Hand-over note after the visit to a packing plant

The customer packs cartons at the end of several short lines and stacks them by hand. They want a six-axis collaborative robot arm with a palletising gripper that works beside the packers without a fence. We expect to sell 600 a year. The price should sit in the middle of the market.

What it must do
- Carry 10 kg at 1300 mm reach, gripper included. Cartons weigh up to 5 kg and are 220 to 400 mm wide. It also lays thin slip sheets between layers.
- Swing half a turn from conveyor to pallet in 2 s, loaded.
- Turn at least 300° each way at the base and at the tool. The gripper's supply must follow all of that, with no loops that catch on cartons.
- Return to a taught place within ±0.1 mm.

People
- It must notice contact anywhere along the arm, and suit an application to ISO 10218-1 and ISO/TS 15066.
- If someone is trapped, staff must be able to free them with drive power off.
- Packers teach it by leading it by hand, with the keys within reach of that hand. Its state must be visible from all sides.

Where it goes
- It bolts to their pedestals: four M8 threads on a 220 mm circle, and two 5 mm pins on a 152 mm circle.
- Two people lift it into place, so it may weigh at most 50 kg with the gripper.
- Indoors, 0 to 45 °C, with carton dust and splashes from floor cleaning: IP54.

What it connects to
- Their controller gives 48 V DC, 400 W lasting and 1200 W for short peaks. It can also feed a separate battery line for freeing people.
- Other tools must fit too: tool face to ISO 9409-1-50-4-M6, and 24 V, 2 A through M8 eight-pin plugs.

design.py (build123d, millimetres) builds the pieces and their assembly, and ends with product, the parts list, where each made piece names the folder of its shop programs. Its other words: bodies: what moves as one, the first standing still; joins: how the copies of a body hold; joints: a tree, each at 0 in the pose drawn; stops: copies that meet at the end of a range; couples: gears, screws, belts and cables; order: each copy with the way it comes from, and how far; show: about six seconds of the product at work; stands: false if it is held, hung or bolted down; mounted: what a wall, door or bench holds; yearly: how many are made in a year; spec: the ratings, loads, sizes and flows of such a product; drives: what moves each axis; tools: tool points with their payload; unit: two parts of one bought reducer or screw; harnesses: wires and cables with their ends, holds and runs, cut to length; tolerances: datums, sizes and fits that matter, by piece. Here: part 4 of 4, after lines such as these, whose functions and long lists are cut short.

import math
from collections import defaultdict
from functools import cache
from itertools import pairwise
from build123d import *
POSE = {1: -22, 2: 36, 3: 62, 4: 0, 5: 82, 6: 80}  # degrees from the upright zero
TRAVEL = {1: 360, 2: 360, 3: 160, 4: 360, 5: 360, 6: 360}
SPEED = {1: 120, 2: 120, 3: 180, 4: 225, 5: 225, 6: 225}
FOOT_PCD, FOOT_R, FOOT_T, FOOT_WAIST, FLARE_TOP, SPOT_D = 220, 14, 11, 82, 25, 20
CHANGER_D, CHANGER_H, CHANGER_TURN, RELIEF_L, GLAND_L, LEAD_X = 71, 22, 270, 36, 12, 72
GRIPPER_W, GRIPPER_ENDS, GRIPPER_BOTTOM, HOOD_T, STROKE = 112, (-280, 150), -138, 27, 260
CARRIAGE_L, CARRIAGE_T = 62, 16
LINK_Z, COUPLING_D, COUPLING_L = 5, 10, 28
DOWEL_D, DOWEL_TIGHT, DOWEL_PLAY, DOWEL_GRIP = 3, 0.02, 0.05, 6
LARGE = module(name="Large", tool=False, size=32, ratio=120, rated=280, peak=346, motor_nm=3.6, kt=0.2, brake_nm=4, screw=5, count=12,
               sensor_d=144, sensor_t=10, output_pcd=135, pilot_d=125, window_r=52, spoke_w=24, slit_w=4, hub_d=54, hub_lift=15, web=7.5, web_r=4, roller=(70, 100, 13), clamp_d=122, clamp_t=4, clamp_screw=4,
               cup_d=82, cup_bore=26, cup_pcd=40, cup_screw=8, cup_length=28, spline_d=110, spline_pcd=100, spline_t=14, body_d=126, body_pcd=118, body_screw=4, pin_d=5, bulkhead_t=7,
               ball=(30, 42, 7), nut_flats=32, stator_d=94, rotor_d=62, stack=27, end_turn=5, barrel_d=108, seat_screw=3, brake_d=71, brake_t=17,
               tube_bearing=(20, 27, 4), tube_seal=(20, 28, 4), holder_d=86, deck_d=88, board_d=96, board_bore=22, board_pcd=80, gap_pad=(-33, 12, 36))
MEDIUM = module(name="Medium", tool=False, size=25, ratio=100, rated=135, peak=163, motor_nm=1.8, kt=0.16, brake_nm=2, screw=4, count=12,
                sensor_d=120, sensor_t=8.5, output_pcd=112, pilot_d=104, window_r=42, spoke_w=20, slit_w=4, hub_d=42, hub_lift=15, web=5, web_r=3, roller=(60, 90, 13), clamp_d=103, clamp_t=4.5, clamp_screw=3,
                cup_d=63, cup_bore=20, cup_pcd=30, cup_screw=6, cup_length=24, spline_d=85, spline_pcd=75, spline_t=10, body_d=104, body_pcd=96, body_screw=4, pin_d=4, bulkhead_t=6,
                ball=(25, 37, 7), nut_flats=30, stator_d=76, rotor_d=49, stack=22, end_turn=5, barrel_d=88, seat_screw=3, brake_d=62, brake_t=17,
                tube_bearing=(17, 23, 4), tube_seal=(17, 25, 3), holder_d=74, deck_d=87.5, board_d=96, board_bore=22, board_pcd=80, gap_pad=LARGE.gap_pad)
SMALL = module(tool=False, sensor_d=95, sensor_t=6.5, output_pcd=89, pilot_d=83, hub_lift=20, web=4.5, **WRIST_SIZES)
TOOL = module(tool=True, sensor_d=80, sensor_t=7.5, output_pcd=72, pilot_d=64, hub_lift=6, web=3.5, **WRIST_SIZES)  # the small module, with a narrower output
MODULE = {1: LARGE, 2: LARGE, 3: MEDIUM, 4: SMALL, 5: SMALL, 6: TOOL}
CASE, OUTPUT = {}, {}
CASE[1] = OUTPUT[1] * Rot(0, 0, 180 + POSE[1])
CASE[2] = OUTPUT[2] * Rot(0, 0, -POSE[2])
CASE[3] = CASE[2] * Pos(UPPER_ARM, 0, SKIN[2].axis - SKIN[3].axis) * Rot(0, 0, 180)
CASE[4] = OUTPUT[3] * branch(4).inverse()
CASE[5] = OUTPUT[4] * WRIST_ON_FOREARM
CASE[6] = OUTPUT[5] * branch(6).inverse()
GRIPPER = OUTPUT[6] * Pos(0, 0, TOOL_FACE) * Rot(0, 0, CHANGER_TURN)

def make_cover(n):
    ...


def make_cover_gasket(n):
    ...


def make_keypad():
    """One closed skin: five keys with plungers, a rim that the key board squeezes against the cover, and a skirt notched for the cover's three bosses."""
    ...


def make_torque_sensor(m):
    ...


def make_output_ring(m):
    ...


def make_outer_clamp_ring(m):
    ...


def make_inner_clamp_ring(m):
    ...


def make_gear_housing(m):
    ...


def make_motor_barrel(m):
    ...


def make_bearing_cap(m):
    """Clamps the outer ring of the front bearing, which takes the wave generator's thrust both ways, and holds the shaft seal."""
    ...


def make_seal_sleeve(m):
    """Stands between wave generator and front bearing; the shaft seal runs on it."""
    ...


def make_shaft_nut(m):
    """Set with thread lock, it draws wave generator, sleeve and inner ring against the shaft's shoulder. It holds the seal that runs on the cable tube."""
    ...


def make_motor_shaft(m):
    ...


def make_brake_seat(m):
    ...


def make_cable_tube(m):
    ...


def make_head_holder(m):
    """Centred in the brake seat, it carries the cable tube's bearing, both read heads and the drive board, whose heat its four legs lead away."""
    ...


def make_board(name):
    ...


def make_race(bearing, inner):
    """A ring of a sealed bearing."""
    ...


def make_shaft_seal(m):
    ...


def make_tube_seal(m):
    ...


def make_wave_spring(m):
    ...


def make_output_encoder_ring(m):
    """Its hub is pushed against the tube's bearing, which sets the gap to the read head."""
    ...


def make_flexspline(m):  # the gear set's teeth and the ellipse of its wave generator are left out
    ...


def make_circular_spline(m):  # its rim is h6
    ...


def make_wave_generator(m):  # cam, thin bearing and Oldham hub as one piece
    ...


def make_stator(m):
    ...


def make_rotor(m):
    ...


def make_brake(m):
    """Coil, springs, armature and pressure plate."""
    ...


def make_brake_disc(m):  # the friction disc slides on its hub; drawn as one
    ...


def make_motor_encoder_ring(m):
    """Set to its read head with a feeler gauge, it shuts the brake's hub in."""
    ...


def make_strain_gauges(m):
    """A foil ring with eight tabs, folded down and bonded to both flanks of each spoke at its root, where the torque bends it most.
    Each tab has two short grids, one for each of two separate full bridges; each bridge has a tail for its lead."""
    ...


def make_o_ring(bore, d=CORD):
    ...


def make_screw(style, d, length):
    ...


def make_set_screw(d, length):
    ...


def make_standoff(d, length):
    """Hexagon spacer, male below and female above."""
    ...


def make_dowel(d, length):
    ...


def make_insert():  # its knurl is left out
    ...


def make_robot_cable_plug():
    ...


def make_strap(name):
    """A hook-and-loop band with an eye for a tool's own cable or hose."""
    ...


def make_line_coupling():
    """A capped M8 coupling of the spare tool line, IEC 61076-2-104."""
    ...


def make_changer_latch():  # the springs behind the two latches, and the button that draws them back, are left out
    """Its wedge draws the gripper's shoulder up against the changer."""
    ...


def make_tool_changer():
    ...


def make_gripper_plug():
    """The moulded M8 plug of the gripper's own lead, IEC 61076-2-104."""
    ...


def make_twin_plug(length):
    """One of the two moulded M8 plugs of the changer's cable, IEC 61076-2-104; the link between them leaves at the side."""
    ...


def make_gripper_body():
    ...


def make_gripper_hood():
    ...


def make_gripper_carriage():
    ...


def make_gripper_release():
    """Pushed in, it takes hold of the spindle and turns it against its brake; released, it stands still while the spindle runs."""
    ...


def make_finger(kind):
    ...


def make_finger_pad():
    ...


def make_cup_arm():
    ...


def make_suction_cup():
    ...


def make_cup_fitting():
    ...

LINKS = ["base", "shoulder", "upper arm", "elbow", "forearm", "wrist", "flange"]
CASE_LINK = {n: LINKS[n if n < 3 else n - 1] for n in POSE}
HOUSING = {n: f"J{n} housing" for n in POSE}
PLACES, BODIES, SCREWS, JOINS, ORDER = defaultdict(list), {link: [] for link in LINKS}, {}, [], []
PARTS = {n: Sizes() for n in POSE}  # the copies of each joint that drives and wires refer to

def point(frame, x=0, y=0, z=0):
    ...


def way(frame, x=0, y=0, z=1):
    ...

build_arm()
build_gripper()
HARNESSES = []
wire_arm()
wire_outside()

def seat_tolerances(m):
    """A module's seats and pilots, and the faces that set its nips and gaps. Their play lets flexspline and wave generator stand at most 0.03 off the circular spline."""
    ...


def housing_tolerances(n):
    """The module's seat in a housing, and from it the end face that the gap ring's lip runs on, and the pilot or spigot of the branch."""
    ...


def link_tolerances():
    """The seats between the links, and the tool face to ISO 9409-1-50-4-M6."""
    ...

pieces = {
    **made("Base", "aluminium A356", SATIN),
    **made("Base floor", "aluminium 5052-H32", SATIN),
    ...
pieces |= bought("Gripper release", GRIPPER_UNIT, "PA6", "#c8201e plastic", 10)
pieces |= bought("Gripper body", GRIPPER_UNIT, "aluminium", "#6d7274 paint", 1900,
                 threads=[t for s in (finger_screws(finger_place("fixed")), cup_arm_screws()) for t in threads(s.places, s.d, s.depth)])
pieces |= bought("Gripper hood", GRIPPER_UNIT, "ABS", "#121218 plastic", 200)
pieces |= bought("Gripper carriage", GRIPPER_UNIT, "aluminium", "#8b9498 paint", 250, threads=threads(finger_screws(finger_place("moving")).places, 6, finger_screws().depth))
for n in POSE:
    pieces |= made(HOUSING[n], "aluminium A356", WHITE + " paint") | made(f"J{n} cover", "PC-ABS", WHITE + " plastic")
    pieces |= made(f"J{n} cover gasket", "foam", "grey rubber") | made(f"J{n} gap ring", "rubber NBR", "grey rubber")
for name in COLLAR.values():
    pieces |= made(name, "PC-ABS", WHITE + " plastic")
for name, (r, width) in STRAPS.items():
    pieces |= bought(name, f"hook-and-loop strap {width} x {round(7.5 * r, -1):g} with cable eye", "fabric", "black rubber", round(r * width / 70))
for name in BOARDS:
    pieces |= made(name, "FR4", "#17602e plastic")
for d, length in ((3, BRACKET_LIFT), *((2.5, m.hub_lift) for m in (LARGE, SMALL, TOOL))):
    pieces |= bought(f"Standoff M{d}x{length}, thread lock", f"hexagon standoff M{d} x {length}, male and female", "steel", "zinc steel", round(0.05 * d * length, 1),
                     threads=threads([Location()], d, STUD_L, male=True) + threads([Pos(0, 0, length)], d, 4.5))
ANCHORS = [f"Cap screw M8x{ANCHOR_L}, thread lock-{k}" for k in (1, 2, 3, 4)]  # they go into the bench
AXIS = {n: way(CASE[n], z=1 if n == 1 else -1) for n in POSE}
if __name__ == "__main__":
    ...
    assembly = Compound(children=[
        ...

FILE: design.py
        *[at * make_cover_gasket(1) for at in PLACES["J1 cover gasket"]],  # J1 cover gasket
        *[at * make_cover(2) for at in PLACES["J2 cover"]],  # J2 cover
        *[at * make_cover_gasket(2) for at in PLACES["J2 cover gasket"]],  # J2 cover gasket
        *[at * make_cover(3) for at in PLACES["J3 cover"]],  # J3 cover

        *[at * make_cover_gasket(3) for at in PLACES["J3 cover gasket"]],  # J3 cover gasket
        *[at * make_cover(4) for at in PLACES["J4 cover"]],  # J4 cover
        *[at * make_cover_gasket(4) for at in PLACES["J4 cover gasket"]],  # J4 cover gasket
        *[at * make_cover(5) for at in PLACES["J5 cover"]],  # J5 cover
        *[at * make_cover_gasket(5) for at in PLACES["J5 cover gasket"]],  # J5 cover gasket
        *[at * make_cover(6) for at in PLACES["J6 cover"]],  # J6 cover
        *[at * make_keypad() for at in PLACES["Key pad"]],  # Key pad
        *[at * make_board("Key board") for at in PLACES["Key board"]],  # Key board
        *[at * make_cover_gasket(6) for at in PLACES["J6 cover gasket"]],  # J6 cover gasket
        *[at * make_robot_cable_plug() for at in PLACES["Robot cable plug"]],  # Robot cable plug
        *[at * make_tool_changer() for at in PLACES["Tool changer"]],  # Tool changer
        *[at * make_changer_latch() for at in PLACES["Changer latch"]],  # Changer latch
        *[at * make_gripper_plug() for at in PLACES["Gripper plug"]],  # Gripper plug
        *[at * make_twin_plug(GLAND_L) for at in PLACES["Tool plug"]],  # Tool plug
        *[at * make_twin_plug(2 * LINK_Z) for at in PLACES["Link plug"]],  # Link plug
        *[at * make_line_coupling() for at in PLACES["Line coupling"]],  # Line coupling
        *[at * make_gripper_body() for at in PLACES["Gripper body"]],  # Gripper body
        *[at * make_gripper_hood() for at in PLACES["Gripper hood"]],  # Gripper hood
        *[at * make_gripper_carriage() for at in PLACES["Gripper carriage"]],  # Gripper carriage
        *[at * make_gripper_release() for at in PLACES["Gripper release"]],  # Gripper release
        *[at * make_finger("fixed") for at in PLACES["Fixed finger"]],  # Fixed finger
        *[at * make_finger_pad() for at in PLACES["Finger pad"]],  # Finger pad
        *[at * make_finger("moving") for at in PLACES["Moving finger"]],  # Moving finger
        *[at * make_cup_arm() for at in PLACES["Cup arm"]],  # Cup arm
        *[at * make_cup_fitting() for at in PLACES["Cup fitting"]],  # Cup fitting
        *[at * make_suction_cup() for at in PLACES["Suction cup"]],  # Suction cup
        *[at * make_strap("Forearm strap") for at in PLACES["Forearm strap"]],  # Forearm strap
        *[at * make_strap("Tube strap") for at in PLACES["Tube strap"]],  # Tube strap
        *[at * make_strap("Shoulder strap") for at in PLACES["Shoulder strap"]],  # Shoulder strap
        *[at * make_motor_shaft(LARGE) for at in PLACES["Large motor shaft"]],  # Large motor shaft
        *[at * make_rotor(LARGE) for at in PLACES["Large rotor"]],  # Large rotor
        *[at * make_race(LARGE.ball, inner=True) for at in PLACES["Large motor bearing inner ring"]],  # Large motor bearing inner ring
        *[at * make_race(LARGE.ball, inner=False) for at in PLACES["Large motor bearing outer ring"]],  # Large motor bearing outer ring
        *[at * make_motor_barrel(LARGE) for at in PLACES["Large motor barrel"]],  # Large motor barrel
        *[at * make_stator(LARGE) for at in PLACES["Large stator"]],  # Large stator
        *[at * make_wave_spring(LARGE) for at in PLACES["Large wave spring"]],  # Large wave spring
        *[at * make_brake_seat(LARGE) for at in PLACES["Large brake seat"]],  # Large brake seat
        *[at * make_shaft_seal(LARGE) for at in PLACES["Large shaft seal"]],  # Large shaft seal
        *[at * make_wave_generator(LARGE) for at in PLACES["Large wave generator"]],  # Large wave generator
        *[at * make_brake(LARGE) for at in PLACES["Large brake"]],  # Large brake
        *[at * make_brake_disc(LARGE) for at in PLACES["Large brake disc"]],  # Large brake disc
        *[at * make_motor_encoder_ring(LARGE) for at in PLACES["Large motor encoder ring"]],  # Large motor encoder ring
        *[at * make_torque_sensor(LARGE) for at in PLACES["Large torque sensor"]],  # Large torque sensor
        *[at * make_o_ring(LARGE.hub_d - 2) for at in PLACES["Large hub O-ring"]],  # Large hub O-ring
        *[at * make_cable_tube(LARGE) for at in PLACES["Large cable tube"]],  # Large cable tube
        *[at * make_strain_gauges(LARGE) for at in PLACES["Large strain gauges"]],  # Large strain gauges
        *[at * make_gear_housing(LARGE) for at in PLACES["Large gear housing"]],  # Large gear housing
        *[at * make_race(LARGE.roller, inner=False) for at in PLACES["Large roller bearing outer ring"]],  # Large roller bearing outer ring
        *[at * make_race(LARGE.roller, inner=True) for at in PLACES["Large roller bearing inner ring"]],  # Large roller bearing inner ring
        *[at * make_outer_clamp_ring(LARGE) for at in PLACES["Large outer clamp ring"]],  # Large outer clamp ring
        *[at * make_output_ring(LARGE) for at in PLACES["Large output ring"]],  # Large output ring
        *[at * make_inner_clamp_ring(LARGE) for at in PLACES["Large inner clamp ring"]],  # Large inner clamp ring
        *[at * make_flexspline(LARGE) for at in PLACES["Large flexspline"]],  # Large flexspline
        *[at * make_circular_spline(LARGE) for at in PLACES["Large circular spline"]],  # Large circular spline
        *[at * make_output_encoder_ring(LARGE) for at in PLACES["Large output encoder ring"]],  # Large output encoder ring
        *[at * make_head_holder(LARGE) for at in PLACES["Large read head holder"]],  # Large read head holder
        *[at * make_bearing_cap(LARGE) for at in PLACES["Large bearing cap"]],  # Large bearing cap
        *[at * make_seal_sleeve(LARGE) for at in PLACES["Large seal sleeve"]],  # Large seal sleeve
        *[at * make_shaft_nut(LARGE) for at in PLACES["Large shaft nut"]],  # Large shaft nut
        *[at * make_tube_seal(LARGE) for at in PLACES["Large tube seal"]],  # Large tube seal
        *[at * make_race(LARGE.tube_bearing, inner=True) for at in PLACES["Large tube bearing inner ring"]],  # Large tube bearing inner ring
        *[at * make_race(LARGE.tube_bearing, inner=False) for at in PLACES["Large tube bearing outer ring"]],  # Large tube bearing outer ring
        *[at * make_motor_shaft(MEDIUM) for at in PLACES["Medium motor shaft"]],  # Medium motor shaft
        *[at * make_rotor(MEDIUM) for at in PLACES["Medium rotor"]],  # Medium rotor
        *[at * make_race(MEDIUM.ball, inner=True) for at in PLACES["Medium motor bearing inner ring"]],  # Medium motor bearing inner ring
        *[at * make_race(MEDIUM.ball, inner=False) for at in PLACES["Medium motor bearing outer ring"]],  # Medium motor bearing outer ring
        *[at * make_motor_barrel(MEDIUM) for at in PLACES["Medium motor barrel"]],  # Medium motor barrel
        *[at * make_stator(MEDIUM) for at in PLACES["Medium stator"]],  # Medium stator
        *[at * make_wave_spring(MEDIUM) for at in PLACES["Medium wave spring"]],  # Medium wave spring
        *[at * make_brake_seat(MEDIUM) for at in PLACES["Medium brake seat"]],  # Medium brake seat
        *[at * make_shaft_seal(MEDIUM) for at in PLACES["Medium shaft seal"]],  # Medium shaft seal
        *[at * make_wave_generator(MEDIUM) for at in PLACES["Medium wave generator"]],  # Medium wave generator
        *[at * make_brake(MEDIUM) for at in PLACES["Medium brake"]],  # Medium brake
        *[at * make_brake_disc(MEDIUM) for at in PLACES["Medium brake disc"]],  # Medium brake disc
        *[at * make_motor_encoder_ring(MEDIUM) for at in PLACES["Medium motor encoder ring"]],  # Medium motor encoder ring
        *[at * make_torque_sensor(MEDIUM) for at in PLACES["Medium torque sensor"]],  # Medium torque sensor
        *[at * make_o_ring(MEDIUM.hub_d - 2) for at in PLACES["Medium hub O-ring"]],  # Medium hub O-ring
        *[at * make_cable_tube(MEDIUM) for at in PLACES["Medium cable tube"]],  # Medium cable tube
        *[at * make_strain_gauges(MEDIUM) for at in PLACES["Medium strain gauges"]],  # Medium strain gauges
        *[at * make_gear_housing(MEDIUM) for at in PLACES["Medium gear housing"]],  # Medium gear housing
        *[at * make_race(MEDIUM.roller, inner=False) for at in PLACES["Medium roller bearing outer ring"]],  # Medium roller bearing outer ring
        *[at * make_race(MEDIUM.roller, inner=True) for at in PLACES["Medium roller bearing inner ring"]],  # Medium roller bearing inner ring
        *[at * make_outer_clamp_ring(MEDIUM) for at in PLACES["Medium outer clamp ring"]],  # Medium outer clamp ring
        *[at * make_output_ring(MEDIUM) for at in PLACES["Medium output ring"]],  # Medium output ring
        *[at * make_inner_clamp_ring(MEDIUM) for at in PLACES["Medium inner clamp ring"]],  # Medium inner clamp ring
        *[at * make_flexspline(MEDIUM) for at in PLACES["Medium flexspline"]],  # Medium flexspline
        *[at * make_circular_spline(MEDIUM) for at in PLACES["Medium circular spline"]],  # Medium circular spline
        *[at * make_output_encoder_ring(MEDIUM) for at in PLACES["Medium output encoder ring"]],  # Medium output encoder ring
        *[at * make_head_holder(MEDIUM) for at in PLACES["Medium read head holder"]],  # Medium read head holder
        *[at * make_bearing_cap(MEDIUM) for at in PLACES["Medium bearing cap"]],  # Medium bearing cap
        *[at * make_seal_sleeve(MEDIUM) for at in PLACES["Medium seal sleeve"]],  # Medium seal sleeve
        *[at * make_shaft_nut(MEDIUM) for at in PLACES["Medium shaft nut"]],  # Medium shaft nut
        *[at * make_tube_seal(MEDIUM) for at in PLACES["Medium tube seal"]],  # Medium tube seal
        *[at * make_race(MEDIUM.tube_bearing, inner=True) for at in PLACES["Medium tube bearing inner ring"]],  # Medium tube bearing inner ring
        *[at * make_race(MEDIUM.tube_bearing, inner=False) for at in PLACES["Medium tube bearing outer ring"]],  # Medium tube bearing outer ring
        *[at * make_motor_shaft(SMALL) for at in PLACES["Small motor shaft"]],  # Small motor shaft
        *[at * make_rotor(SMALL) for at in PLACES["Small rotor"]],  # Small rotor
        *[at * make_race(SMALL.ball, inner=True) for at in PLACES["Small motor bearing inner ring"]],  # Small motor bearing inner ring
        *[at * make_race(SMALL.ball, inner=False) for at in PLACES["Small motor bearing outer ring"]],  # Small motor bearing outer ring
        *[at * make_motor_barrel(SMALL) for at in PLACES["Small motor barrel"]],  # Small motor barrel
        *[at * make_stator(SMALL) for at in PLACES["Small stator"]],  # Small stator
        *[at * make_wave_spring(SMALL) for at in PLACES["Small wave spring"]],  # Small wave spring
        *[at * make_brake_seat(SMALL) for at in PLACES["Small brake seat"]],  # Small brake seat
        *[at * make_shaft_seal(SMALL) for at in PLACES["Small shaft seal"]],  # Small shaft seal
        *[at * make_wave_generator(SMALL) for at in PLACES["Small wave generator"]],  # Small wave generator
        *[at * make_brake(SMALL) for at in PLACES["Small brake"]],  # Small brake
        *[at * make_brake_disc(SMALL) for at in PLACES["Small brake disc"]],  # Small brake disc
        *[at * make_motor_encoder_ring(SMALL) for at in PLACES["Small motor encoder ring"]],  # Small motor encoder ring
        *[at * make_torque_sensor(SMALL) for at in PLACES["Small torque sensor"]],  # Small torque sensor
        *[at * make_o_ring(SMALL.hub_d - 2) for at in PLACES["Small hub O-ring"]],  # Small hub O-ring
        *[at * make_cable_tube(SMALL) for at in PLACES["Small cable tube"]],  # Small cable tube
        *[at * make_strain_gauges(SMALL) for at in PLACES["Small strain gauges"]],  # Small strain gauges
        *[at * make_gear_housing(SMALL) for at in PLACES["Small gear housing"]],  # Small gear housing
        *[at * make_race(SMALL.roller, inner=False) for at in PLACES["Small roller bearing outer ring"]],  # Small roller bearing outer ring
        *[at * make_race(SMALL.roller, inner=True) for at in PLACES["Small roller bearing inner ring"]],  # Small roller bearing inner ring
        *[at * make_outer_clamp_ring(SMALL) for at in PLACES["Small outer clamp ring"]],  # Small outer clamp ring
        *[at * make_output_ring(SMALL) for at in PLACES["Small output ring"]],  # Small output ring
        *[at * make_inner_clamp_ring(SMALL) for at in PLACES["Small inner clamp ring"]],  # Small inner clamp ring
        *[at * make_flexspline(SMALL) for at in PLACES["Small flexspline"]],  # Small flexspline
        *[at * make_circular_spline(SMALL) for at in PLACES["Small circular spline"]],  # Small circular spline
        *[at * make_output_encoder_ring(SMALL) for at in PLACES["Small output encoder ring"]],  # Small output encoder ring
        *[at * make_head_holder(SMALL) for at in PLACES["Small read head holder"]],  # Small read head holder
        *[at * make_bearing_cap(SMALL) for at in PLACES["Small bearing cap"]],  # Small bearing cap
        *[at * make_seal_sleeve(SMALL) for at in PLACES["Small seal sleeve"]],  # Small seal sleeve
        *[at * make_shaft_nut(SMALL) for at in PLACES["Small shaft nut"]],  # Small shaft nut
        *[at * make_tube_seal(SMALL) for at in PLACES["Small tube seal"]],  # Small tube seal
        *[at * make_race(SMALL.tube_bearing, inner=True) for at in PLACES["Small tube bearing inner ring"]],  # Small tube bearing inner ring
        *[at * make_race(SMALL.tube_bearing, inner=False) for at in PLACES["Small tube bearing outer ring"]],  # Small tube bearing outer ring
        *[at * make_insert() for at in PLACES["Cover insert"]],  # Cover insert
        *[at * make_dowel(DOWEL_D, 8) for at in PLACES["Dowel pin"]],  # Dowel pin
        *[at * make_dowel(3, 18) for at in PLACES["Dowel pin 3x18"]],  # Dowel pin 3x18
        *[at * make_dowel(4, 20) for at in PLACES["Dowel pin 4x20"]],  # Dowel pin 4x20
        *[at * make_dowel(5, 22) for at in PLACES["Dowel pin 5x22"]],  # Dowel pin 5x22
        *[at * make_dowel(6, 12) for at in PLACES["Dowel pin 6x12"]],  # Dowel pin 6x12
        *[at * make_standoff(2.5, 15) for at in PLACES["Standoff M2.5x15, thread lock"]],  # Standoff M2.5x15, thread lock
        *[at * make_standoff(2.5, 20) for at in PLACES["Standoff M2.5x20, thread lock"]],  # Standoff M2.5x20, thread lock
        *[at * make_standoff(2.5, 6) for at in PLACES["Standoff M2.5x6, thread lock"]],  # Standoff M2.5x6, thread lock
        *[at * make_standoff(3, 10) for at in PLACES["Standoff M3x10, thread lock"]],  # Standoff M3x10, thread lock
        *[at * make_screw("Button", 3, 8) for at in PLACES["Button screw M3x8, thread lock"]],  # Button screw M3x8, thread lock
        *[at * make_screw("Button", 3, 10) for at in PLACES["Button screw M3x10, thread lock"]],  # Button screw M3x10, thread lock
        *[at * make_screw("Button", 3, 12) for at in PLACES["Button screw M3x12, thread lock"]],  # Button screw M3x12, thread lock
        *[at * make_screw("Button", 4, 10) for at in PLACES["Button screw M4x10, thread lock"]],  # Button screw M4x10, thread lock
        *[at * make_screw("Button", 4, 16) for at in PLACES["Button screw M4x16, thread lock"]],  # Button screw M4x16, thread lock
        *[at * make_screw("Button", 5, 25) for at in PLACES["Button screw M5x25, thread lock"]],  # Button screw M5x25, thread lock
        *[at * make_screw("Cap", 2.5, 5) for at in PLACES["Cap screw M2.5x5, thread lock"]],  # Cap screw M2.5x5, thread lock
        *[at * make_screw("Cap", 2.5, 6) for at in PLACES["Cap screw M2.5x6, thread lock"]],  # Cap screw M2.5x6, thread lock
        *[at * make_screw("Cap", 2.5, 10) for at in PLACES["Cap screw M2.5x10, thread lock"]],  # Cap screw M2.5x10, thread lock
        *[at * make_screw("Cap", 3, 5) for at in PLACES["Cap screw M3x5, thread lock"]],  # Cap screw M3x5, thread lock
        *[at * make_screw("Cap", 3, 6) for at in PLACES["Cap screw M3x6, thread lock"]],  # Cap screw M3x6, thread lock
        *[at * make_screw("Cap", 3, 8) for at in PLACES["Cap screw M3x8, thread lock"]],  # Cap screw M3x8, thread lock
        *[at * make_screw("Cap", 3, 10) for at in PLACES["Cap screw M3x10, thread lock"]],  # Cap screw M3x10, thread lock
        *[at * make_screw("Cap", 3, 12) for at in PLACES["Cap screw M3x12, thread lock"]],  # Cap screw M3x12, thread lock
        *[at * make_screw("Cap", 3, 16) for at in PLACES["Cap screw M3x16, thread lock"]],  # Cap screw M3x16, thread lock
        *[at * make_screw("Cap", 3, 20) for at in PLACES["Cap screw M3x20, thread lock"]],  # Cap screw M3x20, thread lock
        *[at * make_screw("Cap", 4, 8) for at in PLACES["Cap screw M4x8, thread lock"]],  # Cap screw M4x8, thread lock
        *[at * make_screw("Cap", 4, 12) for at in PLACES["Cap screw M4x12, thread lock"]],  # Cap screw M4x12, thread lock
        *[at * make_screw("Cap", 4, 16) for at in PLACES["Cap screw M4x16, thread lock"]],  # Cap screw M4x16, thread lock
        *[at * make_screw("Cap", 4, 20) for at in PLACES["Cap screw M4x20, thread lock"]],  # Cap screw M4x20, thread lock
        *[at * make_screw("Cap", 4, 25) for at in PLACES["Cap screw M4x25, thread lock"]],  # Cap screw M4x25, thread lock
        *[at * make_screw("Cap", 4, 45) for at in PLACES["Cap screw M4x45, nylon patch"]],  # Cap screw M4x45, nylon patch
        *[at * make_screw("Cap", 5, 12) for at in PLACES["Cap screw M5x12, thread lock"]],  # Cap screw M5x12, thread lock
        *[at * make_screw("Cap", 5, 16) for at in PLACES["Cap screw M5x16, thread lock"]],  # Cap screw M5x16, thread lock
        *[at * make_screw("Cap", 5, 30) for at in PLACES["Cap screw M5x30, thread lock"]],  # Cap screw M5x30, thread lock
        *[at * make_screw("Cap", 6, 12) for at in PLACES["Cap screw M6x12, thread lock"]],  # Cap screw M6x12, thread lock
        *[at * make_screw("Cap", 6, 16) for at in PLACES["Cap screw M6x16, thread lock"]],  # Cap screw M6x16, thread lock
        *[at * make_screw("Cap", 8, 16) for at in PLACES["Cap screw M8x16, thread lock"]],  # Cap screw M8x16, thread lock
        *[at * make_screw("Cap", 8, 25) for at in PLACES["Cap screw M8x25, thread lock"]],  # Cap screw M8x25, thread lock
        *[at * make_screw("Countersunk", 2, 5) for at in PLACES["Countersunk screw M2x5, thread lock"]],  # Countersunk screw M2x5, thread lock
        *[at * make_screw("Countersunk", 3, 8) for at in PLACES["Countersunk screw M3x8, nylon patch"]],  # Countersunk screw M3x8, nylon patch
        *[at * make_screw("Countersunk", 3, 10) for at in PLACES["Countersunk screw M3x10, thread lock"]],  # Countersunk screw M3x10, thread lock
        *[at * make_screw("Countersunk", 3, 30) for at in PLACES["Countersunk screw M3x30, thread lock"]],  # Countersunk screw M3x30, thread lock
        *[at * make_screw("Countersunk", 3, 35) for at in PLACES["Countersunk screw M3x35, thread lock"]],  # Countersunk screw M3x35, thread lock
        *[at * make_screw("Countersunk", 4, 12) for at in PLACES["Countersunk screw M4x12, thread lock"]],  # Countersunk screw M4x12, thread lock
        *[at * make_screw("Countersunk", 5, 12) for at in PLACES["Countersunk screw M5x12, thread lock"]],  # Countersunk screw M5x12, thread lock
        *[at * make_set_screw(2, 3) for at in PLACES["Set screw M2x3, nylon patch"]],  # Set screw M2x3, nylon patch
        *[at * make_set_screw(2, 10) for at in PLACES["Set screw M2x10, nylon patch"]],  # Set screw M2x10, nylon patch
        *[at * make_screw("Tapping", 2.2, 6) for at in PLACES["Tapping screw 2.2x6"]],  # Tapping screw 2.2x6
    ])

product = {
    "name": "Six-axis collaborative robot arm with palletising gripper",
    "yearly": 600,
    "pieces": pieces,
    "bodies": BODIES,
    "joins": JOINS,
    # The ranges are those of the bare arm; the controller keeps it off the bench and off itself
    "joints": [{"name": f"J{n}", "type": "hinge", "on": LINKS[n - 1], "moves": LINKS[n], "at": point(CASE[n], z=MODULE[n].roller_z), "axis": AXIS[n], "range": [-TRAVEL[n] - POSE[n], TRAVEL[n] - POSE[n]]} for n in POSE]
    + [{"name": f"J{n} rotor", "type": "hinge", "on": CASE_LINK[n], "moves": f"J{n} rotor", "at": point(CASE[n], z=MODULE[n].rotor_z), "axis": AXIS[n]} for n in POSE]
    + [{"name": "grip", "type": "slide", "on": "flange", "moves": "jaw", "at": point(GRIPPER, GRIPPER_ENDS[0] + CARRIAGE_L / 2, 0, GRIPPER_BOTTOM + 14), "axis": way(GRIPPER, 1, 0, 0), "range": [0, STROKE]}],
    "stops": [{"joint": "grip", "at": at, "between": ["Gripper carriage-1", "Gripper body-1"]} for at in (0, STROKE)],
    "couples": [{"follows": f"J{n} rotor", "drive": f"J{n}", "ratio": MODULE[n].ratio * (1 if n < 3 else -1), "between": [PARTS[n].wave, PARTS[n].flexspline], "unit": True} for n in POSE],
    # rated is the lesser of the gear's limit for mean torque and what the motor holds without end through it; at full speed each winding makes about 41 V
    # peak is the controller's limit, below what motor and gear bear for a moment
    # the gripper could give 400 N; its drive is set to the 140 N that a trapped hand may bear
    "drives": [{"joint": f"J{n}", "by": [PARTS[n].stator, PARTS[n].rotor], "rated": MODULE[n].rated, "peak": MODULE[n].peak, "speed": SPEED[n], "brake": True} for n in POSE]
    + [{"joint": "grip", "by": ["Gripper body-1", "Gripper carriage-1"], "rated": 140, "peak": 140, "speed": 180, "brake": True}],
    "tools": [{"on": "Tool flange-1", "at": point(GRIPPER), "payload_kg": 10}],  # the 10 kg include the gripper, which leaves 5.8 kg for the carton
    # Rails: 48 V, 8.5 A lasting and 25 A at the peak, from the controller, which holds the mains fuses, a slow 10 A fuse for this rail and the braking resistor.
    # The earth core ends on a screw of its own in the base.
    # Its stop button slows the axes under power, then opens two 24 V enable lines. On each drive board either line alone cuts the gate drivers' supply
    # and the brake's coil, by switches that the processors can open but never hold closed. Without supply the brakes close too.
    # To free a person without drive power, the controller has a floating 48 V battery with three two-pole hold-to-run buttons, fused at 0.8 A. They feed poles 9 to 12
    # of the base socket, and from there by diodes alone the brake of J1, that of J2, or those of J3 to J6; the arm is supported first.
    # Each drive board makes 12 V, 0.4 A for its gates, and from that 3.3 V, 0.3 A for each of its two channels.
    # Its bridge feeds the motor (J5), and switches behind a 0.5 A fuse the brake (J6), which is held open at half voltage.
    # The first processor runs the motor, and reads the motor encoder (J7) and one gauge bridge (J9); the second reads the output encoder (J8) and the other bridge (J12).
    # They compare torque, place and speed, report on the bus apart, and each can cut one enable line. The first channel's plugs are JST GH and the second's JST SH, so they can't be crossed.
    # The motor encoders are absolute, with the magnets' angle stored on the bench, so a motor takes up its load before its brake opens.
    # The output encoders are absolute within a turn; the controller stores which turn it is, and the brakes keep it while the supply is off.
    # The tool board, behind a 2 A fuse on the J6 board, makes 24 V, 3 A for the light ring, fused at 0.25 A, and the two tool sockets, each fused at 1.5 A with its outputs limited to 0.35 A.
    # The gripper has 24 V, 2 A on two cores a pole, by its lead from the changer. The changer's cable takes 1 A from each tool socket and the gripper's signals from the first,
    # so the gripper is fed through the hollow joints, by wires that follow their whole travel.
    "harnesses": HARNESSES,
    "order": ORDER,
    "show": [{"move": {"J2": 1, "J3": 5, "J5": -6}, "seconds": 0.6},
             {"move": {"grip": 140}, "seconds": 0.9},
             {"move": {"J2": -24, "J3": 10, "J5": 14}, "seconds": 0.9},
             {"move": {"J1": -80, "J6": 60}, "seconds": 1.3},
             {"move": {"J2": -12, "J3": 21, "J5": -9}, "seconds": 0.8},
             {"move": {"grip": 0}, "seconds": 0.9},
             {"move": {"J1": -40, "J2": -22, "J3": 0, "J4": 55, "J5": -25, "J6": 20}, "seconds": 1.2},
             {"move": {f"J{n}": 0 for n in POSE}, "seconds": 1.2}],
    "tolerances": seat_tolerances(LARGE) | seat_tolerances(MEDIUM) | seat_tolerances(SMALL) | {f"J6 {piece}": seat_tolerances(TOOL)[f"Small {piece}"] for piece in ("output ring", "torque sensor")}
    | {HOUSING[n]: housing_tolerances(n) for n in POSE} | link_tolerances(),
    "stands": False,
    "mounted": ["Base-1", *ANCHORS],
    # 37.3 kg of arm and 4.2 kg of gripper and changer
    "spec": {"grams": 41500, "volts": 48, "watts": 400, "ip": 54, "ambient": 45, "celsius": [0, 45], "mates": [["Tool flange-1", "PCD 50"], ["Base-1", f"PCD {FOOT_PCD}"]]},
}
